Our customers run warehouses and machine shops, and today they sweep with one machine and wash with another.
We want a battery ride-on floor scrubber-sweeper that sweeps, scrubs and dries in one pass; we plan to sell 120 a year.

1. Sweep at least 1,050 mm wide and scrub at least 700 mm. Collect chips and pallet splinters on board. Leave no water behind on the scrubbed width, in turns too.
2. Press the scrubbing brushes on the floor with at least 1,200 N in all, and keep cleaning over humps and joints up to 20 mm high.
3. Carry at least 180 litres of solution and hold at least 180 litres of dirty water. Flow: at least 6 litres a minute from a full tank and 4 at the end.
4. Fit our customers' goods lifts: at most 1,400 mm wide, 2,500 mm long and 1,500 kg with batteries and empty tanks.
5. Turn round inside a 3.6 m circle.
6. Cross 30 mm door sills with the cleaning gear raised.
7. Carry a driver of up to 110 kg.
8. Run on 36 V, to suit the chargers on site, for at least 1.5 hours of work. One person must be able to swap a spent pack without a crane.
9. Brushes change without tools, blades with one hand key.
10. Towing and tie-down points, good for 5 kN each.
11. Indoor use at 5 to 40 °C, wet, with detergents. EN 60335-2-72 applies. It must not drive with the seat empty or the charger plugged in.
12. Works cost at most EUR 17,000 with batteries. Tooling for the whole machine at most EUR 20,000.
13. We cut, fold, machine, weld, paint and assemble in house. Our suppliers cover castings, forgings, plastic and rubber moulding, plating, hydraulics, electric drives and standard parts.

The designer's answer:

**What the brief means in loads**

With both tanks full and a driver aboard, I reckon with 1228 + 200 + 173 + 110 = 1711 kg, or 16.8 kN. I allow 6 kN on each wheel, to be confirmed on scales.

**Decisions**

1. **Three wheels, with the front one driving and steering.** The wheelbase is 1278 mm. Four wheels steered to 45 degrees would turn about a point 1278 mm off the centre line and sweep a circle of 4.6 m. Even a single front wheel at 60 degrees needs more than 3.8 m. At 90 degrees the machine spins about the middle of its rear axle, and the front shackles sweep about 3.2 m. Fixed pins stop the lock at 90 degrees.

2. **Water over the rear axle.** The tanks stand side by side, with their middle 55 mm behind the axle. Filling one with 200 kg changes the front wheel's load by only 200 × 55 / 1278 = 9 kg. Tanks near the front would change the grip and the steering effort as they emptied. The batteries stand ahead of the tanks, the driver ahead of the batteries, and the brush head hangs between the axles.

3. **Two cylindrical brushes, not discs.** Discs scrub well but push litter aside, so a separate sweeper would have to run ahead. Two 229 × 810 mm cylinders turn against each other and throw litter into a hopper behind them, which holds 865 × 141 × 68 mm, or 8 litres, behind its lip. Two 430 mm side brooms widen the swept path to 1182 mm. Toothed belts (36 to 28 teeth) raise the motors' 350 rpm to 450.

4. **A head that floats on springs.** An actuator fixed at both ends would hold the head stiff over a hump. I hang its upper end on a spring arm. The arm gives 33 mm at the actuator's pin, and 13 mm of that is used to press the brushes. The head can still rise (33 − 13) × 165 / 110 = 30 mm. I expect 1350 to 1900 N on the floor. Parallel 165 mm arms keep the head level. The right pivots locate the welded arms; the left ones float 2 mm each way, so they go in without force.

5. **Drying wider than scrubbing.** The curved squeegee is 1197 mm over its blades and swings 8 degrees each way. Sprung side wipers keep water under the machine in turns. The squeegee stands out beyond the body, so it has guide rollers, and its knobs sit in open slots that let it pull free if it catches. The tank inlet is 1.1 m up; a full column of water there needs 10.8 kPa, and the vacuum motor gives 24, though its switch stops it at 16.

6. **Folded stainless tanks.** Moulded plastic tanks would need two large moulds out of a EUR 20,000 tooling budget. Laser-cut 304 needs none and stands detergent. The walls are 2 mm, with three frames inside. In the tallest bay, 200 mm, full vacuum bends the inner wall by 0.024 × 200² / (2 × 2²) = 120 MPa, against a yield of 210. Without frames it would fail.

7. **Lead-acid batteries on a roll-out tray.** Lithium would save mass that the limit doesn't ask for, at a price the cost aim can't carry. Six 6 V, 395 Ah blocks make 36 V and weigh 312 kg. Their tray runs on eight rollers rated 1500 N each and rolls out sideways on to a cart, once a plug is parted, the door opened, the bars over the batteries released and the one beside the tray lifted out.

8. **Steering by hand.** Turning the 127 mm wide tyre at standstill takes about 6000 × 0.7 × 0.127 / 4 = 133 N·m. A 10 to 90 tooth chain drive leaves 15 N·m at the steering wheel, for 2.25 turns each way. The kingpin's journal is 55 mm. A hard stop with 4.2 kN of grip, 474 mm below its shoulder, bends it by 1,991,000 / 16,300 = 122 MPa, against a yield of about 325 for S355 bar this thick. Fatigue at the shoulder's 2 mm fillet must still be worked out.

9. **Rear spindles in 42CrMo4.** The tyre's middle lies 55 mm outside the spindle's shoulder. With 6 kN upward and 3 kN sideways at a 203 mm radius, the 35 mm section sees 939,000 / 4209 = 223 MPa. A knock that doubles this would pass the yield of S355.

10. **A plate frame.** The deck is 10 mm S355, doubled at the kingpin; side plates, nose and tail are 6 mm. Rollers guard the four corners. Gussets tie the steel behind each shackle to the deck.

**Making 120 a year without press tools**

- *Frame, panels, doors, arms:* laser, press brake, MIG weld, powder coat. Inside bend radii are 2.5, 4, 5 and 8 mm for 2, 3, 4 and 6 mm sheet. Threads and fits are masked.
- *Tanks, vacuum box, hopper:* laser, brake, TIG weld, passivate. Open shapes leave the brake, and separate walls close them.
- *Spindles, kingpin, hubs, brush stubs:* turned, with reliefs at the threads of spindles and kingpin.
- *Corner and squeegee rollers:* turned from TPU bar.
- *Blades and curtains:* cut from flat rubber sheet, so no moulds.
- *Bought:* wheel drive, motors, actuators, bearings, brushes, brooms, tyres, seat, batteries, controls, hoses, hinges and latches.

**Order of assembly**

1. Weld the frame: deck, front and rear guards, side plates, then lugs, nose, tail and axle. Coat it, then fit shackles and corner rollers.
2. Hang the broom lift. Fit the lower steering shaft, pivot hub, wheel drive, chain, column and rear wheels.
3. Bolt down the tanks, then the uprights of the battery bay. Roll in the tray, drop its bar and close the bars over the batteries.
4. Fit the spring arm, the brush head and hopper, then the squeegee.
5. Fit the pedestal with its vacuum box, then hoses, apron, control box, lids, seat and side doors. Close the battery plug last.

**Check against the brief**

1. Sweeping 1182 mm, scrubbing 810 mm: met. Litter pick-up and a dry floor in turns: to be tested.
2. Brush force: to be tested. Humps: to be tested. The head rises 30 mm and the squeegee's wing tips 25 mm, or 20 at one tip when it is swung right over; but the head stays level, so a brush on a hump lifts the other one off the floor. If one brush alone leaves dirt there, the head needs a mount that lets it pitch. The brooms have no springs and rely on their bristles.
3. Solution, about 200 litres to the mouth: met. Dirty water: **missed**; the float shuts the suction at about 173 litres, less 3 for the standpipe and frames. I'll move the tanks' inner walls 36 mm toward the solution side: 36 × 665 × 575 mm adds 14 litres, making 184, and leaves about 184 of solution in a tank with a narrower mouth. Filling must still show where the float shuts, as 10 mm of level is 3 litres. Flow, estimated at 7.4 and 4.5 litres a minute: to be tested.
4. Width 1228 mm over the squeegee rollers, length about 2180 mm with the hose's bow and hanging shackles, 1228 kg: met.
5. Turning circle about 3.2 m: met.
6. Sills: to be tested. The side wipers are lowest at 34 mm, less what the tyres give under load; brooms clear 45, the squeegee 46, or 37 at one tip when swung, and the head 55 mm. If the tyres leave the wipers less than 30, their hooks must sit lower, so that the rising head catches them sooner.
7. Driver: seat and lid are laid out for 1200 N; to be tested.
8. 36 V: met. The cleaning motors' 3740 W take 104 A, and I allow 40 A for losses and driving. At 70 % of rated capacity that gives 395 × 0.7 / 144 = 1.9 hours; to be tested, as is the pack swap.
9. Scrubbing brushes come out behind a latched door and two wing nuts; blades and curtains need one key for M6 screws: met. Side brooms: **missed**; each hangs on an M6 bolt and lock nut, which take a key and a spanner. I'll put quick-release pins there.
10. Shackle points are laid out for 6 kN; to be tested.
11. The seat switch and the charging socket's contacts block the drive; conformity and the temperature range: to be tested. Tanks and pipes are stainless, brass, rubber or plastic.
12. Not costed; works cost and tooling must both be added up before release. Folded sheet, lead-acid batteries and bought drives serve both aims.
13. Our shops and the suppliers' trades cover all but the head and wiper springs, which are wound to our sizes: a spring maker has to be found.

**Trade-offs, and what must still change**

- The steering chain is light: 67 N·m at the wheel pulls it with 67,000 / 15.4 = 4.35 kN. That is over half of its breaking load of about 7.8 kN, and a broken chain leaves no steering. I'll fit a two-strand chain of the same pitch, with wider sprockets and idlers, and raise the steering bracket to clear it.
- Nothing holds the batteries down from above, and the seat lid has no latch, so both could come loose if the machine tipped. I'll add insulated bars over the batteries, tied to the deck and opened by hand for a swap, and a latch on the lid's free edge.
- The corner rollers' thin sleeves have 106 mm² of section, so their M20 bolts must be tightened gently.
- Two actuator bolts leave little room for a spanner.
- The large sheets must be deburred by hand.

I haven't yet drawn the new tank walls, chain, battery bars, lid latch and broom pins in the model that follows; I'll release it only with all five.

design.py (build123d, millimetres) builds the pieces and their assembly, and ends with product, the parts list, where each made piece names the folder of its shop programs. Its other words: bodies: what moves as one, the first standing still; joins: how the copies of a body hold; joints: a tree, each at 0 in the pose drawn; stops: copies that meet at the end of a range; loops: pins that close a linkage; couples: gears, screws, belts and cables; followers: pushed along until they touch; rolls: how it runs on the floor; springs: their two ends; cables: drawn only; order: each copy with the way it comes from, and how far; show: about six seconds of the product at work; along: threaded on before the wire is fixed; carries: the load of its use; yearly: how many are made in a year; spec: the ratings, loads, sizes and flows of such a product. Part 1 of 6:

FILE: design.py
"""Ride-on floor scrubber-sweeper. x runs to the driver's left, y back from the nose, z up from the floor."""
from functools import cache
from itertools import pairwise
from math import asin, atan2, cos, degrees, dist, radians, sin, tan
from types import SimpleNamespace as Sizes

from build123d import *


SKIN, PANEL, GUARD, PLATE, THICK, HEAVY, MASSIVE = 2, 3, 4, 6, 8, 10, 15
BEND = {SKIN: 2.5, PANEL: 4, GUARD: 5, PLATE: 8}  # inside radius for each thickness
CLEAR = {4: 4.5, 6: 6.6, 8: 9, 10: 10.5, 12: 13.5, 20: 20.5}
CLINCH = {6: 8.7, 8: 10.5}  # drilled holes for self-clinching nuts
PLAY, GASKET = 0.25, 1.7  # 2 mm rubber, squeezed by 15 %

# Frame
HALF, DECK, TAIL = 483, 490, 1940
UNDER, INSIDE = DECK - HEAVY, HALF - PLATE
NOSE_X, NOSE_ANGLE, NOSE_Z = 190, 12, 182
ROLLER_X, ROLLER_YS, ROLLER_D, LUG_Z = 445, (85, 1862), 102, 305
SHACKLE_U, SHACKLE_Z, SHACKLE_OUT = 115, 409, 30
FRONT_WALL, REAR_WALL = 495, 1300  # bulkhead faces toward the head
AXLE_Y, WHEEL_R, WHEEL_X, WHEEL_W, RIM_D, DISC_X = 1535, 203, 478, 178, 294, 340
AXLE_D, HANGER_X = 60.3, 270

# Bearings (bore, seat, width), their hubs with a groove for a circlip DIN 472, and their spindles
WHEEL_HUB = Sizes(bore=35, seat=68, grip=0.05, width=48, neck=60, boss=88, length=56, flange=152, back=-PLATE, front=PLATE, bolts=62, count=6, hole=12, clip=71, clip_w=2.65, shank=48, thread=30, pitch=2, tip=82)
PIVOT_HUB = Sizes(bore=55, seat=90, grip=0.05, width=60, neck=80, boss=108, length=68, flange=160, back=-PLATE, front=PLATE, bolts=68, count=6, hole=12, clip=93.5, clip_w=3.15, shank=70, thread=50, pitch=1.5, tip=80)
BRUSH_HUB = Sizes(bore=20, seat=47, grip=0.025, width=20.6, neck=41, boss=58, length=24, flange=88, back=0, front=HEAVY, bolts=36, count=3, hole=CLEAR[6], clip=None)
SHANK_L, SHOULDER_R, RELIEF, RELIEF_W = 102, 2, 3, 4  # the thread's relief is 3 under its diameter

# Steering
DRIVE_Y, DRIVE_R, DRIVE_TOP = 257, 178, 372
CHAIN_PITCH, TEETH, PINION_TEETH, STOP_R, STOP_D, STOP_L = 9.525, 90, 10, 100, 25, 75  # ANSI 35 chain
CHAIN_Z, LOCK, PINION_BORE, PINION_L = DRIVE_TOP + MASSIVE, 90, 15, 22
IDLER, IDLER_D, IDLER_W, TAKE_UP = (42, 103), 35, 11, 6  # set in slots, the idlers wrap and tighten the chain
IDLER_Z = CHAIN_Z + (GUARD - IDLER_W) / 2
SHAFT, COLUMN_Y, COLUMN_Z, TILT, COLUMN_L, TOWER_X = 20, 90, 960, 23, 250, 80
COLUMN_X = TOWER_X - PLATE - PLAY
PLUNGER_R, PLUNGER_ANGLE, TILTS = 45, 225, (-14, 0, 14, 28)
YOKE_END, YOKE_PIN, WHEEL_PIN, PINION_PIN = 24, 38, 290, CHAIN_Z + 16
LAMP_X, LAMP_Z, LAMP_D = 165, 760, 116

# Body
BODY, STEP_Y, STEP_Z, BACK_Y, ROOF_Y, ROOF = 476, 393, 905, 838, 900, 1252
BAY_FRONT, BAY_REAR = 835, 1243
TANK_X, TANK_FRONT, TANK_REAR, TANK_CORNER, TANK_TOP, TANK_GAP = 470, 1256, 1925, 125, 1238, 3
FRAME_ZS = (675, 855, 1035)
KINK_Y, SLOPE, SEAL, SQUEEZE = 1346, 10.5, 12, 2.5
HINGE_D, LEAF, HINGE_PITCH, HINGE_HOLE = 12, 3, 59, 22
LID_Z, SEAT_Z = ROOF + HINGE_D, STEP_Z + HINGE_D
BATTERY, BATTERY_Y, TRAY_Z, TRAY_H = (302, 178, 406), 1056, DECK + 10, 120
TRAY_X, TRAY_Y, TRAY_ROLLER_D = 1.5 * (BATTERY[0] + 1) + 1, BATTERY[1] + 7.5, 36
BAR_X, BAR_TABS, RAIL = TRAY_X + PANEL + 0.5 + PLATE / 2, (70, 100), (25, PANEL, 820)  # the rail is an angle: legs, wall, length
VAC_X, VAC_Z, VAC_W, VAC_H, VAC_DEEP = 36, 750, 648, 180, 80
HOSE, DRAIN, STANDPIPE, RISER_Y = 63.5, 50.8, (80, 1470), 755  # 2.5 in and 2 in hose
INLET, OUTLET, VALVE, DRAIN_OUT, DRAIN_TOP = (95, 1100), (175, 521), (-200, 1880), 125, 1110
ELBOW_R, INLET_BEND, INLET_TURN, SUCTION_LEAN = HOSE, 90, 30, 30  # the squeegee's hose leaves leaning back, and enters the tank from below and from the right
TEE_Z, TEE_L, EXHAUST_D, UNLOADER, UNLOADER_D, HOSE_GRIP = 370, 70, 44, (-250, 440), 25, 0.5  # hoses are pushed on tight, then clamped
BOX_X, BOX_Y, BOX_L, BOX_TOP, BOX_LEAN = 378, 127, 256, 1020, 13  # the top falls to the rear by SLOPE, and in toward the driver by BOX_LEAN
LID_OPEN, LUG_OUT, FOOT_OUT, STAY_EYE = 70, 22, 25, 12  # all three lids can stand on their stays together

# Seat, at the back of its slides
SEAT_HALF, PAN_HALF, PAN_Z, PAN_T, PAN_RIM, PAN_YS, BACKREST_Z = 211, 166, 941, 9, 981, (477, 798), 1016
BOLSTER_SIDE, BOLSTER_R = [(484, PAN_Z + PAN_T), (PAN_YS[1], PAN_Z + PAN_T), (PAN_YS[1], 1035), (418, 1050)], (30, 14)  # undercut in front; radii of the front corners and the top edge
WELL = ((800, 1002, 120, 178), (400, 1045, 160, 190))  # between the bolsters: y, floor, and half widths at the floor and the rim
THIGH_ROLL, THIGH_ROLL_D = (438, 1022), 39
SLIDE_X, SLIDE_W, SLIDE_YS, SLIDE_TOP, SLIDE_STUDS = 101, 36, (468, 775), 938, (500, 710)
SEAT_TRAVEL, NOTCH_Y, NOTCH_PITCH, SEAT_LEVER, LEVER_SWING = 120, 610, 20, (138, 740), 4
ARMREST_X, ARMREST_PIVOT, ARMREST_SWING, ARMREST_STOP = 243, (826, 1188), 100, 10

# Side doors and wipers
DOOR_X, DOOR_HINGE_Y, DOOR_HINGE_Z, DOOR_END, DOOR_LOW = HALF + LEAF + PLATE, 497, 316.5, 1299, 232
ARM_YS, ARM_Z, ARM_END, ARM_HOOK, DOOR_HOOK = (645, 791, 937), 246, (130, -90), (6, 45), (95, 22)
ANCHOR_D, WIPER_WIRE = 5, 1.6  # the springs' pins and wire
WIPER_FRONT, WIPER_REAR, WIPER_TOP, SKIRT_Z, SKIRT_ANGLE, BLADE = 553, 1630, 171, 88, 15, 6
BAND_YS = [573 + 94 * i for i in range(12)]
LATCH_Y, LATCH_Z, BAY_LATCH_Y, BAY_LATCH_Z = 1200, 441, 1160, 1203
LATCH_DEEP, BAY_LATCH_DEEP, LATCH_TRAVEL, STRIKE_Y = 15.5, 27, 12, LATCH_Y + 87

# Lift linkages
LINK, LINK_GAP, LINK_OUT, TUBE_AT, TUBE_D, LUG_H, LUG_TAB = 165, 90, 40, 55, 42.4, 45, 15
BUSH_D, BUSH_L, BUSH_FLANGE, BUSH_BORE = 16, PLATE + 2 * PLAY, 24, 10.2
END_PLAY = {-1: 0, 1: 2}  # the right pivots locate a welded arm; on the left ones it floats so far each way
BUSHES = {"Pivot bush": BUSH_L, "Long bush": BUSH_L + 2 * END_PLAY[1]}
HEAD_PIVOT, HEAD_SWING, HEAD_PIN = (FRONT_WALL + LINK_OUT, 402), 13, (110, 0)
BROOM_PIVOT, BROOM_SWING, BROOM_PIN = (FRONT_WALL - PLATE - LINK_OUT, 433), 8.5, (75, 104)
EXTENDED, STROKE, HEAD_PRESS = 260, 50, 13  # the stroke that is left when the brushes touch the floor; it stretches the head's springs
SPRUNG_PIN, SPRUNG_HOOK, SPRUNG_STOP, SPRUNG_SWING = (90, -16), (195, 75), (60, 75), 21  # from the spring arm's pivot; the stop by radius and angle
HEAD_SPRING_X, HEAD_SPRING_Y, HEAD_WIRE, SPRING_PIN = 23, 770, 4.5, (10, 64, 7, 5)  # the pin's diameter and length, and its grooves'

# Brush head
HEAD_X, COVER_X, BRUSH_D, BRUSH_L, HEAD_Y, BRUSH_OUT, MOTOR_Z = 410, 454, 229, 810, 875, 120, 322
PULLEY_X, BELT_W, MOTOR_PULLEY, BRUSH_PULLEY = 433, 20, 90.3, 69.9  # HTD 8M, 36 and 28 teeth
STUB_X, STUB_FLATS, STUB_NOSE, STUB_COLLAR, STUB_GRIP, STUB_GROOVE, CORE_X = 300, 32, (16, 38, 30), 26, 0.012, (19, 1.3), 376  # the groove takes a circlip DIN 471
DRIVER, IDLER_STUB = (HEAD_X - STUB_X, 147, PULLEY_X - STUB_X), (COVER_X - GUARD - STUB_X, 154)  # from the nose to the bearing's outer face, the end and the cross pin
BRUSH_PLAY = 2  # at each end of a brush, for the welded head
COVER_STUDS, COVER_TOP, BELT_GUARD = ((622, 160), (1065, 235)), 255, (100, 130, 385)  # the guard's half widths and its top
STUD_D, STUD_L, PILOT_D, PILOT_L, STUD_TIP = 16, COVER_X - GUARD - HEAD_X, 12, 3.5, 58
HOPPER, HOPPER_ENDS, HOPPER_CATCH, HOPPER_LIP = (1130, 1275, 42, 197), (-460, 405), (-440, 1235, 205), 70
SHROUD_Y, SPRAY, SPRAY_TAB = 625, (614, 120), (300, 28)
FEED_D, FEED_DEEP = 13.2, 4  # the inlet is set into the spray tube, so that its seam closes all round

# Side brooms
BROOM_X, BROOM_Y, BROOM_D, BROOM_TOP = 376, 235, 430, 130
MOUNT_X, SHELF_Z, BROOM_LEVER_X, BROOM_PINS, BROOM_HUB = 316, 230, 250, (142, 200), 30
BROOM_PIN_HOLES = (6.2, 6)  # for the broom's cross bolt, and for the motor's spring pin
BROOM_SHAFT, SOCKET_D, SOCKET_BORE, SOCKET_DEEP = (120, 170, 218), 32, 15, 36  # heights of tip, shoulder and top

# Squeegee, as it stands on the floor
REAR_ARC, FRONT_ARC = (1139, 840, 44.5), (820, 1087, 32)  # centre, radius of the wall, half angle
SQUEEGEE_TOP, SQUEEGEE_ROLLER, SLEEVE, SUCTION_Y = 133, (578, 1682), 72, 1946
SWING_X, SWING_PIVOT, RAISED, TRAIL_Y, TRAIL_SWING = 90, (REAR_WALL + GUARD + LINK_OUT, 85), 4.5, 1640, 8
TRAIL_STOP, LIFT_X, LIFT_Y, SWING_LUG_X, SWING_LUG_H, FLOAT, TRIM = 80, 52, 1612, 18, 62, 34, 8
CASTER, CASTER_AXLE, CASTER_TOP, CASTER_STEM = (200, 1795), (25, 45), 113, 47  # the casters land when the blades are bent by 5, and screw up by 14 as these wear

SIDE, FRONT, TOP = Plane.YZ, Plane.XZ, Plane.XY
CUT, KEEP = Mode.SUBTRACT, Mode.INTERSECT
X, Y, Z = Vector(1, 0, 0), Vector(0, 1, 0), Vector(0, 0, 1)
HANDS, TANKS = {-1: "right", 1: "left"}, {"right": "Solution", "left": "Recovery"}


def at(x, y, z, axis=Z):
    return Location(Plane((x, y, z), z_dir=axis))


def polar(r, angle, centre=(0, 0)):
    return centre[0] + r * cos(radians(angle)), centre[1] + r * sin(radians(angle))


def ring(r, count, centre=(0, 0), first=0):
    return [polar(r, first + 360 * i / count, centre) for i in range(count)]


def row(count, pitch=HINGE_PITCH):
    return [(i - (count - 1) / 2) * pitch for i in range(count)]


def rect(u0, u1, v0, v1, *r):
    return [(u0, v0, *r), (u1, v0, *r), (u1, v1, *r), (u0, v1, *r)]


def both(half):
    return half + [(-u, *rest) for u, *rest in half[::-1]]


def nose_y(x):
    return (abs(x) - NOSE_X) * tan(radians(NOSE_ANGLE))


def back_y(z):
    return BACK_Y + (ROOF_Y - BACK_Y) * (z - STEP_Z) / (ROOF - STEP_Z)


def lid_z(y):
    return LID_Z - (y - KINK_Y) * tan(radians(SLOPE))


def aim(x, base, tip):
    return Pos(x, *base) * Rot(degrees(atan2(base[0] - tip[0], tip[1] - base[1])), 0, 0)


def yz(place):
    return place.position.Y, place.position.Z


# Places of the sub-assemblies
FACET = {s: Pos(s * NOSE_X, 0, 0) * Rot(0, 0, s * NOSE_ANGLE) for s in HANDS}
SHACKLES = [FACET[s] * Pos(s * SHACKLE_U, -SHACKLE_OUT, SHACKLE_Z) for s in HANDS] + [Pos(s * 290, TAIL + SHACKLE_OUT, SHACKLE_Z) * Rot(0, 0, 180) for s in HANDS]
ROLLERS = [(s * ROLLER_X, y) for y in ROLLER_YS for s in HANDS]
HUBS, KINGPIN = [at(s * (DISC_X - PLATE), AXLE_Y, WHEEL_R, s * X) for s in HANDS], Pos(0, DRIVE_Y, UNDER - PLATE)
STOP_PINS = [Pos(0, DRIVE_Y - STOP_R, DRIVE_TOP)] + [Pos(*polar(STOP_R, s * (LOCK + 2 * degrees(asin(STOP_D / 2 / STOP_R))) - 90, (0, DRIVE_Y)), DECK + HEAVY - STOP_L) for s in HANDS]
IDLERS, BRACKET_Z = [Pos(s * IDLER[0], IDLER[1], IDLER_Z) for s in HANDS], IDLER_Z + IDLER_W + BUSH_L + SKIN
COLUMN = Pos(0, COLUMN_Y, COLUMN_Z) * Rot(-TILT, 0, 0)
PLUNGER = polar(PLUNGER_R, PLUNGER_ANGLE, (COLUMN_Y, COLUMN_Z))
INDEX = [polar(PLUNGER_R, PLUNGER_ANGLE + TILT - a) for a in TILTS]
PLUNGERS = [at(-TOWER_X, *PLUNGER, -X), Pos(HOPPER_CATCH)]
TANK_LID = Pos(0, KINK_Y, LID_Z) * Rot(-SLOPE, 0, 0)
BACK_WALL = Plane((0, BACK_Y, STEP_Z), X, (0, STEP_Z - ROOF, ROOF_Y - BACK_Y)).location
BOX_SIDE = Plane((BOX_X, 0, 0), -Y, -X).location
BOX_LID = Pos(BOX_X, BOX_Y, BOX_TOP) * Rot(-SLOPE, -BOX_LEAN, 0)
SKIRT = {s: Pos(s * DOOR_X, 0, SKIRT_Z) * Rot(0, -s * SKIRT_ANGLE, 0) for s in HANDS}
ARM_X = DOOR_X - PLATE - PLAY - PLATE / 2
HEAD_ARM, BROOM_ARM = Pos(0, *HEAD_PIVOT) * Rot(-HEAD_SWING, 0, 0), Pos(0, *BROOM_PIVOT) * Rot(180 + BROOM_SWING, 0, 0)
HEAD_END, BROOM_END = (yz(arm * Pos(0, LINK, 0)) for arm in (HEAD_ARM, BROOM_ARM))
HEAD_LINK_X, BROOM_LINK_X = {s: s * (HEAD_X - PLAY - PLATE / 2 - END_PLAY[s]) for s in HANDS}, MOUNT_X - PLAY - PLATE / 2
BRUSH = {s: (HEAD_Y - s * BRUSH_OUT, BRUSH_D / 2) for s in HANDS}  # the brush that is driven from that side
TRAIL = Pos(0, *SWING_PIVOT) * Rot(RAISED, 0, 0) * Pos(0, -SWING_PIVOT[0], -SWING_PIVOT[1])
SWING_LUG = TRAIL * Pos(LIFT_X, LIFT_Y, SQUEEGEE_TOP - PLAY + SWING_LUG_H)
HEAD_TIP, BROOM_TIP = yz(HEAD_ARM * Pos(0, *HEAD_PIN)), yz(BROOM_ARM * Pos(0, *BROOM_PIN))
ANCHOR = (HEAD_TIP[0], HEAD_TIP[1] + EXTENDED - HEAD_PRESS)
SPRUNG = Pos(0, *ANCHOR) * Pos(0, -SPRUNG_PIN[0], -SPRUNG_PIN[1])
SPRING_PINS = [SPRUNG * Pos(0, *SPRUNG_HOOK), Pos(0, HEAD_SPRING_Y, DECK + LUG_H)]
HOOKED = (SPRING_PIN[2] + HEAD_WIRE) / 2  # a spring ends so far beyond its pin
LIFTS = {"head": (0, ANCHOR, HEAD_TIP), "broom": (BROOM_LEVER_X, (174, UNDER - LUG_H), BROOM_TIP), "squeegee": (LIFT_X, (LIFT_Y - 12, UNDER - LUG_H), yz(SWING_LUG))}  # x, fixed pin, moving pin
# Hinges: the pin lies along z, the leaf along x, with its flat back toward -y
DOOR_HINGES = {s: Plane((s * (HALF + HINGE_D / 2), DOOR_HINGE_Y, DOOR_HINGE_Z), -Y, s * Z).location for s in HANDS}
BAY_HINGE = Plane((-BODY - HINGE_D / 2, 831, 728), -Y, -Z).location
SEAT_HINGES = [Plane((412, y, STEP_Z + HINGE_D / 2), -X, Y).location for y in (510, 700)]
TANK_HINGES = {s: [Plane((x + (s + 1) / 2 * BODY, 1266, ROOF + HINGE_D / 2), Y, X).location for x in (-381, -126)] for s in HANDS}
LID_HINGES = [Plane((s * 366, 1248, ROOF + HINGE_D / 2), -Y, -X).location for s in HANDS]
FLAT, SHUT = Rot(0, 180, 0), Rot(180, 0, 0)  # the second leaf, lying open or folded on the first
LATCHES = [Plane((s * DOOR_X, LATCH_Y, LATCH_Z), Y, s * X).location for s in HANDS] + [Plane((-BODY - LEAF - PANEL, BAY_LATCH_Y, BAY_LATCH_Z), Y, -X).location]
BEARINGS = [Pos(0, COLUMN_Y, DECK), Pos(0, COLUMN_Y, BRACKET_Z + PLATE) * Rot(0, 0, 90), COLUMN * Pos(0, 0, COLUMN_L)]
BRUSH_HUBS = [Plane((s * x, *BRUSH[s * end]), Z, -s * X).location for x, end in ((HEAD_X, 1), (COVER_X - GUARD, -1)) for s in HANDS]  # two that drive, two that idle
LID_LATCHES, LID_LATCH_PIN, FOOT_DROP, FOOT_SCREWS = [Pos(s * 270, TANK_REAR, 1112) for s in HANDS], 19, 35, row(2, 18)
GUIDE_ROLLERS = [Pos(s * SQUEEGEE_ROLLER[0], SQUEEGEE_ROLLER[1], SQUEEGEE_TOP + PLATE) for s in HANDS]
CASTERS = [TRAIL * Pos(s * CASTER[0], CASTER[1], 0) for s in HANDS]
SET_SCREW = at(0, 15, 21, Y)
BATTERIES = [Pos(x, BATTERY_Y + y, TRAY_Z + PANEL) * Rot(0, 0, 180 * (y > 0)) for y in row(2, BATTERY[1] + 1) for x in row(3, BATTERY[0] + 1)[:: 1 if y < 0 else -1]]
FUSE = BATTERIES[2] * Pos(115, 0, BATTERY[2])  # on the positive post
TRAY_ROLLERS = [Pos(x, BATTERY_Y + y, DECK) for x in row(4, 240) for y in row(2, 230)]
TRAY_AXLE = TRAY_Z - DECK - TRAY_ROLLER_D / 2
VAC_BACK = STEP_Y + PANEL + GASKET + THICK + VAC_DEEP
VAC_MOTOR, VAC_SWITCH, VAC_EARS = at(-150, VAC_BACK + GASKET, VAC_Z, Y), at(250, VAC_BACK, VAC_Z, Y), ring(84, 3, first=30)
EXHAUST = (VAC_MOTOR.position.X, VAC_MOTOR.position.Y + 55)
TOGGLES = [BOX_SIDE * Pos(-y, z) for y, z in ((215, 957), (238, 957), (261, 957), (238, 923), (261, 923))] + [BOX_LID * Pos(u, v, 0) for u, v in ((26, 92), (36, 226))]
BREAKERS = [BOX_SIDE * Pos(-y, 942) for y in (287, 311, 335, 359)]
MOTOR_BREAKERS, BREAKER_BODY = [BOX_SIDE * Pos(-200 - y, 516) for y in row(3, 24)], (8, 15, 36)  # two for the brushes, one for the vacuum; half width, half height, depth
PILOTS = [BOX_LID * Pos(24, v, 0) for v in (25, 49)]
KEY, E_STOP, FLOW_KNOB = BOX_SIDE * Pos(-170, 958), BOX_SIDE * Pos(-170, 904), BOX_LID * Pos(60, 162, 0)
BUTTONS, HORN_BUTTON = [BOX_LID * Pos(74, 226, 0)], BOX_SIDE * Pos(-215, 923)
ROCKERS, DISPLAY = [BOX_LID * Pos(u, 162, 0) for u in (28, 92)], BOX_LID * Pos(72, 70, 0)
HANDLES = [Pos(s * 353, 996, LID_Z + PANEL) for s in HANDS]
PEDAL, BACKREST = Pos(-230, 250, DECK), Pos(0, 808, 1012) * Rot(-11.5, 0, 0)

# Lid stays: the pin of the foot, the lug under the lid, the lid's hinge
STAYS = {f"{hand} lid": (latch * Pos(0, -SKIN - FOOT_OUT, -FOOT_DROP), TANK_LID * Pos(0, 175, -LUG_OUT), TANK_HINGES[s][0]) for (s, hand), latch in zip(HANDS.items(), LID_LATCHES)}
STAYS["bay lid"] = (Pos(0, BAY_REAR - FOOT_OUT, 960), Pos(0, 960, LID_Z - LUG_OUT), LID_HINGES[0])
CHARGE_SOCKET = Plane((BODY - PANEL, 620, 860), Z, -X).location  # reached through the hatch
DISCONNECT = Plane((BODY, 1000, 1060), Z, -X).location  # parted before the batteries roll out
MAIN_BREAKER, SEAT_SWITCH = Plane((BOX_X + PANEL, 320, 570), Y, X).location, at(0, 600, PAN_Z, -Z)
FLOAT_Z, CAGE_SCREW = 1120, at(5, 47, -18, X)
LEVEL, LEVEL_RISE, LEVEL_STEM = (-130, 1780), 63, 20  # the switch in the solution tank's floor lights a pilot lamp when 19 litres are left
HATCH, SEAT_BUFFERS = rect(-325, 325, 465, 745, 25), [at(x, y, STEP_Z, -Z) for x in (-380, -100, 100) for y in (425, 785)]  # under the seat

GROMMETS = {  # hole, sheet, length of a slot, places
    "deck": (70, HEAVY, 0, [Pos(BOX_X + 52, 290, UNDER), Pos(400, 445, UNDER)]), "tower": (25, HEAVY, 0, [Pos(45, 42, UNDER)]), "front": (44, PLATE, 0, [at(100, FRONT_WALL, 448, -Y)]),
    "rear": (44, GUARD, 0, [at(-90, REAR_WALL, 400, Y)]), "bay": (24, PANEL, 36, [Pos(370, BAY_FRONT, 884) * FRONT.location]), "seat": (44, GUARD, 0, [Pos(0, 660, SEAT_Z)])}

# Screws that take no lock nut go in with medium thread lock
FIXINGS = []  # job, body, standard, place in the job's own frame, that frame


def fix(job, body, standard, places, nut=None, grip=0, frame=Location()):
    FIXINGS.extend((job, body, standard, place, frame) for place in places)
    if nut:
        FIXINGS.extend((job, body, nut, place * Pos(0, 0, -grip) * SHUT, frame) for place in places)


def clinched(job, body, standard, places, sheet, grip, frame=Location()):
    """Screws into nuts that are pressed in the back of the named sheet."""
    fix(job, body, standard, places, frame=frame)
    fix(sheet, body, f"CLINCH {standard[8:10]}", [place * Pos(0, 0, -grip) * SHUT for place in places], frame=frame)


def pivots(job, body, places, frame=Location(), play=0, washer=0):
    """A bolt clamps a flanged bush to a plate; the arm turns on the bush."""
    fix(job, body, "Long bush" if play else "Pivot bush", [place * Pos(0, 0, -PLATE - washer) * SHUT for place in places], frame=frame)
    fix(job, body, f"ISO7380 M10x{35 if play else 30}", places, "ISO7040 M10", PLATE + washer + BUSH_L + 2 * play + SKIN, frame)


def on_leaf(hinges, holes, out):
    """Screws on the front (out = 1) or the back (out = -1) of hinge leaves."""
    return [hinge * at(HINGE_HOLE, LEAF * (out > 0) - HINGE_D / 2, z, out * Y) for hinge in hinges for z in holes]


def on_arc(arc, r, z, count, pitch, out):
    return [Pos(0, arc[0], z) * Rot(0, 0, a) * at(0, r, 0, out * Y) for a in row(count, pitch)]


# Screws that have no lock nut are fitted with threadlocker
DOME = "DIN1587 M8"
fix("rollers", "frame", "ISO4014 M20x220", [Pos(x, y, DECK) for x, y in ROLLERS], "ISO7040 M20", DECK - LUG_Z)
fix("drive", "steering", "ISO4017 M10x30", [Pos(*p, CHAIN_Z + GUARD) for p in ring(80, 4, (0, DRIVE_Y), 45)])
fix("pivot hub", "frame", "ISO4017 M12x35", [Pos(*p, DECK + HEAVY) for p in ring(PIVOT_HUB.bolts, PIVOT_HUB.count, (0, DRIVE_Y))])
fix("idler spacers", "frame", "Pivot bush", [p * Pos(0, 0, IDLER_W) for p in IDLERS])
fix("idlers", "frame", "ISO4017 M10x40", [p * SHUT for p in IDLERS], "ISO7040 M10", BRACKET_Z + PLATE - IDLER_Z)
fix("tilt", "column", "Pivot bush", [at(s * COLUMN_X, 0, 0, s * X) for s in HANDS], frame=COLUMN)
fix("tilt", "column", "ISO7380 M10x30", [at(s * (TOWER_X + PLAY + SKIN), 0, 0, s * X) for s in HANDS], "ISO7040 M10", PLATE + 2 * PLAY + SKIN + PANEL, COLUMN)
fix("tilt stop", "frame", "ISO7380 M6x12", [at(TOWER_X, *PLUNGER, X)])
clinched("column cover", "column", "ISO7380 M8x14", [at(s * COLUMN_X, 28, 217, s * X) for s in HANDS], "Column cover-1", PANEL + GUARD, COLUMN)
clinched("apron", "frame", "ISO7380 M8x16", [at(s * 57, PLATE, z, -Y) for s in HANDS for z in (514, 722, 930)], "Tower-1", GUARD + PLATE)
fix("lamps", "frame", "ISO7380 M8x16", [at(s * (TOWER_X - PLATE), 59, LAMP_Z, -s * X) for s in HANDS])
fix("pedal", "frame", "ISO7380 M8x12", [PEDAL * Pos(0, y, GUARD) for y in (-180, 30)])
for job, y in (("front foot", BAY_FRONT), ("rear foot", BAY_REAR)):
    fix(job, "frame", "ISO7380 M8x12", [Pos(x, y - 20, DECK + PANEL) for x in row(3, 340)])
clinched("pedestal", "frame", "ISO7380 M6x12", [at(s * 426, STEP_Y, z, -Y) for s in HANDS for z in (511, 883)], "Front upright-1", 2 * PANEL)
clinched("bay frame", "frame", "ISO7380 M8x16", [BACK_WALL * Pos(s * 422, 322) for s in HANDS], "Bay frame-1", PANEL + PLATE)
fix("catches", "frame", "ISO7380 M4x12", [BACK_WALL * Pos(s * 376, v) for s in HANDS for v in (299, 316)])
for upright, y, top in (("Front upright-1", 810, 860), ("Rear upright-1", 1275, 1200)):
    fix("bay panel", "frame", "DIN1587 M6", [at(BODY + PANEL, y, z, X) for z in (540, top)])
    fix(upright, "frame", "STUD M6x12", [at(BODY - PANEL, y, z, X) for z in (540, top)])
fix("horn", "frame", "ISO7380 M8x12", [at(-BODY, 425, 779, -X)])
fix("socket", "frame", "ISO7380 M6x12", [CHARGE_SOCKET * at(0, v, -PANEL, -Z) for v in row(2, 50)])
fix("disconnect", "frame", "ISO7380 M6x12", [DISCONNECT * at(0, v, -PANEL, -Z) for v in row(2, 50)])
fix("stay", "frame", "ISO7380 M8x14", [at(-BODY, 522, 883, -X)], "ISO7040 M8", PANEL)
fix("vacuum box", "frame", "ISO7380 M8x14", [at(VAC_X + s * x, STEP_Y, VAC_Z + up * z, -Y) for x, z in ((106, 107), (281, 107), (341, 75)) for s in HANDS for up in (-1, 1)])
fix("vacuum motor", "frame", "ISO7040 M6", [VAC_MOTOR * Pos(*p, GUARD) for p in VAC_EARS])
fix("Vacuum box-1", "frame", "STUD M6x16", [VAC_MOTOR * Pos(*p, -GASKET - PANEL) for p in VAC_EARS])
fix("Vacuum box-1", "frame", "CLINCH M8", [VAC_SWITCH * Pos(0, 0, -PANEL) * SHUT])
fix("fuse", "battery tray", "ISO7380 M8x14", [FUSE * Pos(0, 0, GUARD)])
fix("seat buffers", "frame", DOME, [p * Pos(0, 0, PANEL) for p in SEAT_BUFFERS])
fix("seat", "seat lid", "ISO7040 M8", [at(s * SLIDE_X, y, SEAT_Z, -Z) for s in HANDS for y in SLIDE_STUDS])
fix("seat switch", "seat", "ISO7380 M4x12", [SEAT_SWITCH * Pos(x, 0, GUARD) for x in row(2, 62)])
fix("shield", "left lid", "ISO7380 M6x16", [TANK_LID * Pos(INLET[0] + x, 440, PANEL) for x in row(2, 66)], "ISO7040 M6", 2 * PANEL)
clinched("seat hinge", "frame", "ISO7380 M6x12", on_leaf(SEAT_HINGES, row(2), 1), "Pedestal-1", LEAF + PANEL)
fix("seat lid", "seat lid", "ISO7380 M8x16", on_leaf([h * SHUT for h in SEAT_HINGES], row(3)[::2], 1), DOME, LEAF + GUARD)
fix("bay hinge", "frame", "ISO7380 M8x14", [p * Pos(0, 0, PANEL) for p in on_leaf([BAY_HINGE], row(5), -1)], DOME, LEAF + PANEL)
fix("bay door", "bay door", "ISO7380 M8x14", on_leaf([BAY_HINGE * FLAT], row(4), -1), DOME, LEAF + PANEL)
fix("lid hinges", "frame", "ISO7380 M6x10", on_leaf(LID_HINGES + TANK_HINGES[-1] + TANK_HINGES[1], row(2), 1))
fix("bay lid", "bay lid", "ISO7380 M8x14", on_leaf([h * SHUT for h in LID_HINGES], row(3)[::2], 1), DOME, LEAF + PANEL)
for (lid, (base, lug, _)), grip in zip(STAYS.items(), (2 * SKIN, 2 * SKIN, PANEL)):  # a tank's stay shares the latch's screws, and is bedded in sealant
    fix(f"{lid} foot", "frame", "ISO7380 M6x12", [base * at(0, FOOT_OUT + grip, z, Y) for z in FOOT_SCREWS])
    fix(f"{lid} lug", lid, "Shoulder screw", [lug * at(base.position.X + STAY_EYE / 2 + PLAY, 0, 0, X)])
fix("box floor", "frame", "ISO7380 M8x16", [Pos(BOX_X + 52, BOX_Y + y, DECK + PLATE) for y in (35, BOX_L - 35)])
clinched("box cover", "frame", "ISO7380 M6x12", [at(HALF + PANEL, BOX_Y + y, z, X) for y in (15, BOX_L - 15) for z in (525, 945)], "Control box-1", 2 * PANEL)
fix("controller", "frame", "ISO7380 M8x12", [at(BOX_X, BOX_Y + BOX_L / 2 + y, z, -X) for y in row(2, 204) for z in (650, 868)])
fix("contactor", "frame", "ISO7380 M6x12", [at(BOX_X, y, z, -X) for y in (190, 320) for z in (545, 595)])
fix("small switches", "frame", "ISO4035 M12x0.75", TOGGLES + BREAKERS + PILOTS + [HORN_BUTTON] + MOTOR_BREAKERS)
fix("large switches", "frame", "Panel nut", [p * Pos(0, 0, -PANEL) * SHUT for p in (KEY, E_STOP, FLOW_KNOB, *BUTTONS)])
pivots("trail arm", "swing plate", [at(0, TRAIL_Y + y, SQUEEGEE_TOP - PLAY - PLATE, -Z) for y in (0, TRAIL_STOP)], TRAIL)
fix("squeegee knobs", "squeegee", "Star knob", [Pos(s * 95, 1872, SQUEEGEE_TOP + PLATE) for s in HANDS], frame=TRAIL)
fix("casters", "squeegee", "ISO7040 M12", [Pos(s * CASTER[0], CASTER[1], SQUEEGEE_TOP + PLATE) for s in HANDS], frame=TRAIL)
fix("rear blade", "squeegee", "ISO7380 M6x16", on_arc(REAR_ARC, REAR_ARC[1] + 16, 75, 8, 11.5, 1), frame=TRAIL)
fix("front blade", "squeegee", "ISO7380 M6x12", on_arc(FRONT_ARC, FRONT_ARC[1] - 6, 100, 8, 8, -1), frame=TRAIL)
fix("roller brackets", "squeegee", "ISO7380 M8x14", [Pos(s * x, y, SQUEEGEE_TOP + PLATE) for s in HANDS for x, y in ((465, 1824), (430, 1844))], frame=TRAIL)
fix("squeegee rollers", "squeegee", "ISO7089 M12", [p * Pos(0, 0, -PLATE - SLEEVE) * SHUT for p in GUIDE_ROLLERS], frame=TRAIL)
fix("squeegee rollers", "squeegee", "ISO4014 M12x100", GUIDE_ROLLERS, "ISO7040 M12", PLATE + SLEEVE + 2.5, TRAIL)
pivots("spring arm", "frame", [SPRUNG * at(PLAY + 1.5 * PLATE, *p, X) for p in ((0, 0), polar(*SPRUNG_STOP))])
fix("link washer", "frame", "ISO7089 M10", [at(HEAD_X, HEAD_PIVOT[0], HEAD_PIVOT[1] - LINK_GAP, -X)])
clinched("spray tube", "head", "ISO7380 M6x12", [at(s * SPRAY_TAB[0], SHROUD_Y - PANEL, SPRAY[1] + SPRAY_TAB[1], -Y) for s in HANDS], "Shroud-1", 2 * PANEL)
for i, (place, body) in enumerate(zip(BEARINGS, ("lower shaft", "lower shaft", "steering wheel")), 1):
    fix(f"collar {i}", body, "ISO4026 M5x5", [place * SET_SCREW])
fix("bearing 1", "frame", "ISO7380 M8x16", [BEARINGS[0] * Pos(x, 0, 8) for x in row(2, 71)])
for i, body, t in ((2, "frame", PLATE), (3, "column", GUARD)):
    fix(f"bearing {i}", body, "ISO7380 M8x25", [BEARINGS[i - 1] * at(x, 0, -t, -Z) for x in row(2, 71)], "ISO7040 M8", t + 8)
for (name, (x, base, tip)), side in zip(LIFTS.items(), (1, -1, 1)):
    for body, pin in ((f"{name} actuator", base), (f"{name} lift", tip)):
        size, grip = ("M10x60", 2 * SWING_LUG_X + PLATE + 2 * PLAY) if body == "squeegee lift" else ("M10x45", 28)
        fix(body, body, f"ISO4014 {size}", [Pos(x, *pin) * at(side * grip / 2, 0, 0, side * X)], "ISO7040 M10", grip)
for s, hand in HANDS.items():
    door, wiper, out = f"{hand} door", f"{hand} wiper", s * X
    fix(f"{hand} wheel", f"{hand} wheel", "ISO4017 M12x25", [HUBS[s > 0] * Pos(*p, PLATE + HEAVY) for p in ring(WHEEL_HUB.bolts, WHEEL_HUB.count)])
    fix(f"{hand} front guard", "frame", "ISO7380 M6x12", [at(s * HALF, 385, DOOR_HINGE_Z + z, out) for z in row(6)])
    fix(f"{hand} rear guard", "frame", "ISO7380 M8x20", [at(s * HALF, y, z, out) for y, z in ((1326, 452), (1350, 455), (1350, 355), (1326, 300))], "ISO7040 M8", PLATE + GUARD)
    fix(f"{hand} hinge", "frame", "ISO7380 M6x16", on_leaf([DOOR_HINGES[s]], row(6), 1))
    fix(door, door, "ISO7380 M8x18", on_leaf([DOOR_HINGES[s] * FLAT], row(6), -1), DOME, LEAF + PLATE)
    pivots(f"{hand} arms", door, [at(s * DOOR_X, y, ARM_Z, out) for y in ARM_YS])
    pivots(wiper, wiper, [at(s * DOOR_X, y + ARM_END[0], ARM_Z + ARM_END[1], out) for y in ARM_YS])
    fix(f"{hand} band", wiper, "ISO7380 M6x16", [SKIRT[s] * at(s * (BLADE + SKIN), y, -18, out) for y in BAND_YS])
    fix(f"{hand} hook", wiper, "ISO7380 M8x25", [at(s * DOOR_X, 1108, z, out) for z in (120, 151)], "ISO7040 M8", PLATE + GUARD)
    fix(f"{hand} lid", f"{hand} lid", "ISO7380 M8x14", on_leaf([h * SHUT for h in TANK_HINGES[s]], row(3), 1), DOME, LEAF + PANEL)
    fix(f"{hand} buffer", f"{hand} lid", DOME, [TANK_LID * Pos(s * 237, 535, PANEL)])
    fix(f"{hand} tank", "frame", "ISO7089 M8", [at(s * x, y, UNDER, -Z) for x, y in ((215, 1345), (150, 1870), (340, 1790))])
    fix(f"{hand} motor", "head", "ISO7380 M8x16", [at(s * (HEAD_X + PLATE), *p, out) for p in ring(52, 3, (HEAD_Y, MOTOR_Z), 90)])
    fix(f"{hand} cover", "head", "DIN315 M8", [Plane((s * COVER_X, *p), Y, out).location for p in COVER_STUDS])
    fix(f"{hand} belt guard", "head", "ISO7380 M6x10", [at(s * (HEAD_X + PLATE + PANEL), HEAD_Y + y, 300, out) for y in row(2, 2 * BELT_GUARD[1] - 20)])
    drives, idles = ([BRUSH_HUBS[k + (s > 0)] * Pos(*p, BRUSH_HUB.front) for p in ring(BRUSH_HUB.bolts, BRUSH_HUB.count)] for k in (0, 2))
    fix(f"{hand} driver", "head", "ISO7380 M6x16", drives)
    clinched(f"{hand} idler", "head", "ISO7380 M6x20", idles, f"{hand.title()} brush cover-1", BRUSH_HUB.front + GUARD)
    pivots(f"{hand} head arm", "frame", [at(s * (HEAD_X + PLATE), *HEAD_PIVOT, out)], play=END_PLAY[s])
    pivots(f"{hand} head link", "frame", [at(s * (HEAD_X + PLATE), HEAD_PIVOT[0], HEAD_PIVOT[1] - LINK_GAP, out)], washer=END_PLAY[s])
    pivots(f"{hand} head", "head", [at(s * (HEAD_X + PLATE), HEAD_END[0], HEAD_END[1] - z, out) for z in (0, LINK_GAP)], play=END_PLAY[s])
    pivots(f"{hand} broom links", "frame", [at(s * (MOUNT_X + PLATE + END_PLAY[s]), BROOM_PIVOT[0], BROOM_PIVOT[1] - z, out) for z in (0, LINK_GAP)], play=END_PLAY[s])
    pivots(f"{hand} swing plate", "frame", [at(s * (SWING_X + PLAY + PLATE + END_PLAY[s]), *SWING_PIVOT, out)], play=END_PLAY[s])
    fix(f"{hand} caster", "squeegee", "ISO4035 M12", [Pos(s * CASTER[0], CASTER[1], SQUEEGEE_TOP - 6)], frame=TRAIL)
    clinched(f"{hand} curtain", "head", "ISO7380 M6x16", [at(s * (COVER_X + 6), y, 58, out) for y in (640, 815, 935, 1100)] + [Pos(s * COVER_X, 600, 58) * Rot(0, 0, -s * 45) * at(s * 6, -40, 0, out)],
             f"{hand.title()} brush cover-1", SKIN + 2 * GUARD)
    pivots(f"{hand} mount", f"{hand} mount", [at(s * (MOUNT_X + PLATE), BROOM_END[0], BROOM_END[1] - z, out) for z in (0, LINK_GAP)])
    fix(f"{hand} broom", f"{hand} broom", "ISO7380 M6x40", [at(s * BROOM_X, BROOM_Y - BROOM_HUB / 2, BROOM_PINS[0], -Y)], "ISO7040 M6", BROOM_HUB)
    fix(f"{hand} gearmotor", f"{hand} mount", "ISO7380 M6x16", [at(*p, SHELF_Z, -Z) for p in ring(28, 3, (s * BROOM_X, BROOM_Y), 90)])
fix("float cage", "frame", "ISO7380 M8x20", [Pos(*STANDPIPE, FLOAT_Z) * CAGE_SCREW], "ISO7040 M8", 10)
fix("level switch", "frame", "ISO4035 M12", [at(*LEVEL, DECK, -Z)])


def places(job):
    """Of the first kind of fixing in a job."""
    found = [(standard, place) for j, _, standard, place, _ in FIXINGS if j == job]
    return [place for standard, place in found if standard == found[0][0]]


STUDS = []
for job in ("right tank", "left tank"):
    STUDS += [p * Pos(0, 0, -HEAVY) for p in places(job)]
    fix(job, "frame", "ISO7040 M8", [p * Pos(0, 0, 1.6) for p in places(job)])

CROSS_PINS = [at(0, COLUMN_Y, PINION_PIN, X), at(0, COLUMN_Y, COLUMN_Z - YOKE_PIN, X), COLUMN * at(0, 0, YOKE_PIN, X), COLUMN * at(0, 0, WHEEL_PIN, X)]
CROSS_PINS += [Pos(s * PULLEY_X, *p) for s in HANDS for p in ((HEAD_Y, MOTOR_Z), BRUSH[s])] + [at(s * BROOM_X, BROOM_Y, BROOM_PINS[1], Y) for s in HANDS]
HOOK_X = DOOR_X - 19
SPRINGS = [(s, (y + ARM_HOOK[0], ARM_Z + ARM_HOOK[1]), (y + DOOR_HOOK[0], ARM_Z + DOOR_HOOK[1])) for s in HANDS for y in ARM_YS]
WIPER_HOOKED = (ANCHOR_D + WIPER_WIRE) / 2
SPRING_L = dist(ARM_HOOK, DOOR_HOOK) + 2 * WIPER_HOOKED


# Features


def outline(points):
    """A polygon; a third number rounds that corner."""
    Polygon(*[p[:2] for p in points], align=None)
    for u, v, r in (p for p in points if len(p) == 3):
        fillet(vertices().sort_by_distance((u, v))[0], r)


def raise_(sketch, plane, a, b, mode):
    a, b = (-a, -b) if plane is FRONT else (a, b)
    return extrude(plane.offset(a) * sketch, b - a, plane.z_dir, mode=mode)


def slab(plane, a, b, points, mode=Mode.ADD):
    """An outline, extruded from a to b across the plane."""
    with BuildSketch() as sketch:
        outline(points)
    return raise_(sketch.sketch, plane, a, b, mode)


def discs(plane, a, b, d, centres=((0, 0),), mode=Mode.ADD):
    with BuildSketch() as sketch, Locations(*centres):
        Circle(d / 2)
    return raise_(sketch.sketch, plane, a, b, mode)


def taut(*wheels):
    """Sketch: the outline that is drawn tight round two circles (u, v, r)."""
    (*p, r), (*q, s) = wheels
    along, spread = degrees(atan2(q[1] - p[1], q[0] - p[0])), 90 - degrees(asin((r - s) / dist(p, q)))
    with BuildSketch() as sketch:
        outline([polar(r, along + spread, p), polar(r, along - spread, p), polar(s, along - spread, q), polar(s, along + spread, q)])
        for u, v, radius in wheels:
            with Locations((u, v)):
                Circle(radius)
    return sketch.sketch


def strap(plane, a, b, *wheels, mode=Mode.ADD):
    return raise_(taut(*wheels), plane, a, b, mode)


def sector(z0, z1, centre_y, r0, r1, first, last, mode=Mode.ADD):
    with BuildSketch(Plane((0, centre_y, 0), (*polar(1, first), 0), (*polar(1, first - 90), 0))) as sketch:
        outline(rect(r0, r1, z0, z1))
    return revolve(sketch.sketch, Axis((0, centre_y, 0), Z), last - first, mode=mode)


def folded(plane, a, b, t, path, r=None):
    """Sheet that is bent along a path; its thickness t lies on the path's left, or on its right if negative."""
    r, near, far = r or BEND[abs(t)], [], []
    ways = [(Vector(q) - Vector(p)).normalized() for p, q in pairwise(path)]
    for p, u, v in zip(path, ways[:1] + ways, ways + ways[-1:]):
        q = Vector(p) + Vector(-u.Y - v.Y, u.X + v.X) * (t / (1 + u.dot(v)))
        radii = [()] * 2 if u is v else [(r + abs(t),), (r,)][:: 1 if u.cross(v).Z * t > 0 else -1]
        near.append((*p, *radii[0]))
        far.insert(0, (q.X, q.Y, *radii[1]))
    return slab(plane, a, b, near + far)


def turned(points, axis=Axis.Z, mode=Mode.ADD):
    """An outline of radius and height, revolved."""
    with BuildSketch(Plane.XZ) as sketch:
        outline(points)
    return revolve(sketch.sketch, axis, mode=mode)


def block(x0, x1, y0, y1, z0, z1, *r, mode=Mode.ADD):
    return slab(TOP, z0, z1, rect(x0, x1, y0, y1, *r), mode)


def holes(d, where, depth=18):
    """Holes at places, or under the screws of the named jobs. A hole of a screw's own size is tapped, or takes a clinch stud."""
    with Locations(*[p for w in where for p in (places(w) if isinstance(w, str) else [w])]):
        Hole(d / 2, depth)


def oval(d, length):
    with BuildSketch() as sketch:
        SlotOverall(d + length, d)
    return sketch.sketch


def grommet_holes(name):
    d, t, length, where = GROMMETS[name]
    for place in where:
        raise_(oval(d, length), Plane(place), 0, t, CUT)


def arc_slot(plane, a, b, width, points):
    with BuildSketch() as sketch:
        SlotArc(Edge.make_three_point_arc(*points), width)
    raise_(sketch.sketch, plane, a, b, CUT)


def hose(points, bore, wall, r):
    with BuildLine() as path:
        FilletPolyline(*points, radius=r)
    with BuildSketch(Plane(points[0], z_dir=Vector(points[1]) - Vector(points[0]))) as sketch:
        Circle(bore / 2 + wall)
        Circle(bore / 2, mode=CUT)
    return sweep(sketch.sketch, path.line)


def handed(part, s):
    return part if s > 0 else part.mirror(SIDE)


# Frame


def pivot_holes():
    holes(PIVOT_HUB.boss + 0.5, [Pos(0, DRIVE_Y, DECK)])
    holes(CLEAR[12], ["pivot hub"], 25)
    holes(STOP_D + 0.3, STOP_PINS[1:], STOP_L)


def make_deck():
    with BuildPart() as p:
        slab(TOP, UNDER, DECK, both([(NOSE_X - 0.6, PLATE, 20), (420, nose_y(420) + 6.15), (HALF, 100), (HALF, 1860), (403, TAIL)]))
        discs(TOP, UNDER, DECK, 96, ROLLERS)
        holes(CLEAR[20], ["rollers"])
        pivot_holes()
        holes(11.5, STUDS)
        holes(8, ["pedal", "front foot", "rear foot", "box floor", "bearing 1"])
        discs(TOP, UNDER, DECK, 11, [(-401, 378)], CUT)  # drains the footwell
        for d, centre in ((26, (0, COLUMN_Y)), (80, (STANDPIPE[0], RISER_Y)), (40, VALVE), (40, LEVEL), (EXHAUST_D + 12, EXHAUST), (40, UNLOADER)):
            discs(TOP, UNDER, DECK, d, [centre], CUT)  # column, hoses and drips
        strap(TOP, UNDER, DECK, (*STANDPIPE, 42), (STANDPIPE[0], STANDPIPE[1] - 50, 42), mode=CUT)
        block(-30, 30, 615, 722, UNDER, DECK, 10, mode=CUT)
        tabs = [(x, y) for x, (y, _), _ in (LIFTS["broom"], LIFTS["squeegee"])] + [(0, HEAD_SPRING_Y)] + [(s * BAR_X, BATTERY_Y + y) for s in HANDS for y in row(2, sum(BAR_TABS))]
        for x, y in tabs:
            block(x - 3.6, x + 3.6, y - LUG_TAB - 0.4, y + LUG_TAB + 0.4, UNDER, DECK, mode=CUT)
        for place in TRAY_ROLLERS:
            slab(Plane(place), -HEAVY, 0, rect(-24.3, 24.3, -33.3, 33.3), CUT)
        grommet_holes("deck")
        grommet_holes("tower")
    return p.part


def make_doubler():  # spreads the front wheel's load
    with BuildPart() as p:
        block(-175, 175, 135, 383, DECK, DECK + HEAVY, 30)
        pivot_holes()
    return p.part


def make_side_plate():
    with BuildPart() as p:
        slab(SIDE, INSIDE, HALF, [(89, 188), (310, 188, 20), (398, 136, 20), (500, 136, 25), (500, 330, 10), (1284, 330, 10), (1284, DOOR_LOW), (AXLE_Y, DOOR_LOW), (AXLE_Y, 280), (1856, 280),
                                  (1856, LUG_Z), (1821, LUG_Z), (1821, UNDER), (128, UNDER), (128, LUG_Z), (89, LUG_Z)])
        discs(SIDE, INSIDE, HALF, 2 * WHEEL_R + 20, [(AXLE_Y, WHEEL_R)], CUT)
        for y in (171, 1772):
            slab(SIDE, INSIDE, HALF, rect(y - 13, y + 13, 371, 437, 12), CUT)  # tie-down slots
        slab(SIDE, INSIDE, HALF, rect(LATCH_Y - 58, STRIKE_Y, LATCH_Z - 24, LATCH_Z + 24, 4), CUT)
        holes(CLEAR[6], ["left front guard", "left hinge"])
        holes(CLEAR[8], ["left rear guard"])
        for y, z in map(yz, places("left door")[:3]):
            strap(SIDE, INSIDE, HALF, (y, z, 8), (y - 9, z, 8), mode=CUT)  # room for the hinge screws
    return p.part


def make_nose():
    with BuildPart() as p:
        folded(TOP, NOSE_Z, DECK, PLATE, [(s * x, y) for s in HANDS for x, y in [(NOSE_X, 0), (443, nose_y(443)), (HALF, 84)][::s]])
        block(-27, 27, -1, 7, DECK - PLATE, DECK, mode=CUT)
        for s in HANDS:
            slab(Plane(FACET[s]), LUG_Z, DECK, rect(s * 217, s * 330, -5, 60), CUT)
            slab(Plane(FACET[s]), DECK - PLATE, DECK, rect(s * 88, s * 142, -1, 7), CUT)
    return p.part


def make_tail():
    with BuildPart() as p:
        folded(TOP, 280, UNDER, -PLATE, [(-481, 1862), (-403, TAIL), (403, TAIL), (481, 1862)])
        slab(FRONT, TAIL - 7, TAIL, rect(-100, 100, 260, 380, 15), CUT)
        slab(FRONT, TAIL - 7, TAIL, rect(VALVE[0] - 62, VALVE[0] + 70, 330, 455, 20), CUT)  # hand hole to the shutoff and the strainer
        for s in HANDS:
            slab(Plane(Pos(s * 403, TAIL, 0) * Rot(0, 0, -s * 45)), LUG_Z, UNDER, rect(s * 30, s * 120, -10, 5), CUT)
    return p.part


def make_roller_lug():
    with BuildPart() as p:
        slab(TOP, -PLATE / 2, PLATE / 2, [(-40, -38, 8), (36, -38), (36, 0), (0, 32), (-40, 38)])
        holes(CLEAR[20], [Pos()])
    return p.part


def make_roller(d, length, sleeve):
    with BuildPart() as p:
        turned([(sleeve / 2 + 0.25, 0), (d / 2 - 2, 0), (d / 2, 2), (d / 2, length - 2), (d / 2 - 2, length), (sleeve / 2 + 0.25, length)])
    return p.part


def make_shackle_lug():
    with BuildPart() as p:
        slab(SIDE, -HEAVY / 2, HEAVY / 2, [(SHACKLE_OUT, -25), (SHACKLE_OUT, 25), (-25, 25, 24), (-25, -25, 24)])
        holes(CLEAR[20], [at(0, 0, 0, X)])
    return p.part


def make_gusset():  # behind each shackle
    y, z = SHACKLE_OUT + PLATE, UNDER - SHACKLE_Z
    with BuildPart() as p:
        slab(SIDE, -HEAVY / 2, HEAVY / 2, [(y, -30), (y + 12, -30), (y + 70, z - 12), (y + 70, z), (y, z)])
    return p.part


def make_front_guard():
    with BuildPart() as p:
        folded(TOP, 155, UNDER, -PLATE, [(-INSIDE, 368), (-INSIDE, FRONT_WALL), (INSIDE, FRONT_WALL), (INSIDE, 368)])
        holes(6, [f"{hand} {job}" for hand in HANDS.values() for job in ("front guard", "hinge")])
        grommet_holes("front")
    return p.part


def make_rear_guard():
    with BuildPart() as p:
        folded(TOP, 60, UNDER, GUARD, [(-INSIDE, 1368), (-INSIDE, REAR_WALL), (INSIDE, REAR_WALL), (INSIDE, 1368)])
        slab(SIDE, -HALF, HALF, [(1326, 50), (1326, 250), (1368, 338), (1380, 338), (1380, 50)], CUT)
        folded(SIDE, -400, 400, GUARD, [(REAR_WALL, 70), (REAR_WALL, 45), (REAR_WALL + 35, 45)])
        holes(CLEAR[8], ["right rear guard", "left rear guard"])
        holes(80, [at(STANDPIPE[0], REAR_WALL, TEE_Z, Y)])
        grommet_holes("rear")
    return p.part


def make_axle_hanger():
    with BuildPart() as p:
        slab(SIDE, -HEAVY / 2, HEAVY / 2, both([(135, UNDER - WHEEL_R), (42, -52, 40)]))
        holes(AXLE_D + 0.4, [at(0, 0, 0, X)])
    return p.part


def make_tube(d, wall, length):
    with BuildPart() as p:
        turned(rect(d / 2 - wall, d / 2, 0, length))
    return p.part


def make_rail():
    leg, wall, length = RAIL
    with BuildPart() as p:
        slab(TOP, -length / 2, length / 2, [(0, 0), (leg, 0), (leg, wall), (wall, wall), (wall, leg), (0, leg)])
    return p.part


def make_spindle(h):
    journal, r = h.width - 5, h.thread / 2
    with BuildPart() as p:
        turned([(0, -SHANK_L), (h.shank / 2, -SHANK_L), (h.shank / 2, 0), (h.bore / 2, 0, SHOULDER_R), (h.bore / 2, journal - 1), (h.bore / 2 - 1, journal), (r, journal), (r, h.tip - 1.5), (r - 1.5, h.tip), (0, h.tip)])
        turned(rect(r - RELIEF / 2, r, journal, journal + RELIEF_W), mode=CUT)
    return p.part


def make_hub(h):
    seat = (h.seat - h.grip) / 2
    with BuildPart() as p:
        turned([(seat, h.back), (h.flange / 2, h.back), (h.flange / 2, h.front), (h.boss / 2, h.front), (h.boss / 2, h.length - 1), (h.boss / 2 - 1, h.length), (h.neck / 2, h.length), (h.neck / 2, h.width), (seat, h.width)])
        if h.clip:
            discs(TOP, -h.clip_w, 0, h.clip, mode=CUT)
        holes(h.hole, [Pos(*c) for c in ring(h.bolts, h.count)], h.front)
    return p.part


def make_wheel_disc():
    with BuildPart() as p:
        discs(TOP, PLATE, PLATE + HEAVY, RIM_D - 2 * PLATE - 0.3)
        holes(WHEEL_HUB.boss + 0.5, [Pos()])
        holes(CLEAR[12], [Pos(*c) for c in ring(WHEEL_HUB.bolts, WHEEL_HUB.count)])
    return p.part


# Steering


def make_pivot_plate():
    with BuildPart() as p:
        discs(TOP, DRIVE_TOP, CHAIN_Z, 250, [(0, DRIVE_Y)])
        holes(PIVOT_HUB.shank + 0.4, [Pos(0, DRIVE_Y, CHAIN_Z)])
        holes(STOP_D + 0.3, STOP_PINS[:1])
        holes(CLEAR[10], ["drive"], 20)
    return p.part


def make_steering_bracket():  # carries the bearing next to the pinion, and the idlers
    (x, y), z = IDLER, BRACKET_Z
    with BuildPart() as p:
        folded(FRONT, 40, 140, PLATE, [(-80, UNDER), (-80, z), (80, z), (80, UNDER)])
        holes(34, [Pos(0, COLUMN_Y, z)])
        holes(CLEAR[8], ["bearing 2"])
        for s in HANDS:
            strap(TOP, z, z + PLATE, *[(s * x + end * TAKE_UP, y, CLEAR[10] / 2) for end in (-1, 1)], mode=CUT)
    return p.part


def pitch_r(teeth):
    return CHAIN_PITCH / 2 / sin(radians(180 / teeth))


def teeth_disc(teeth, z):
    r = pitch_r(teeth)
    with BuildSketch(Plane.XY.offset(z)) as sketch:
        Circle(r + 2.4)
        with PolarLocations(r, teeth):
            add(taut((0, 0, 2.6), (4, 0, 4)), mode=CUT)
    extrude(sketch.sketch, GUARD)


def make_sprocket():
    with BuildPart() as p:
        teeth_disc(TEETH, 0)
        holes(PIVOT_HUB.shank + 24, [Pos()])
        holes(STOP_D + 16, [Pos(0, -STOP_R, 0)])
        holes(CLEAR[10], [Pos(0, -DRIVE_Y, -CHAIN_Z) * q for q in places("drive")])
    return p.part


def make_bar(d, length, pins=()):
    with BuildPart() as p:
        discs(TOP, 0, length, d)
        if pins:
            holes(6, [at(0, 0, z, X) for z in pins])
    return p.part


def make_lower_shaft():
    d, length, pins = LOWER_SHAFT
    with BuildPart() as p:
        turned([(0, 0), (PINION_BORE / 2 - 0.5, 0), (PINION_BORE / 2, 0.5), (PINION_BORE / 2, PINION_L), (d / 2, PINION_L), (d / 2, length), (0, length)])
        holes(6, [at(0, 0, z, X) for z in pins])
    return p.part
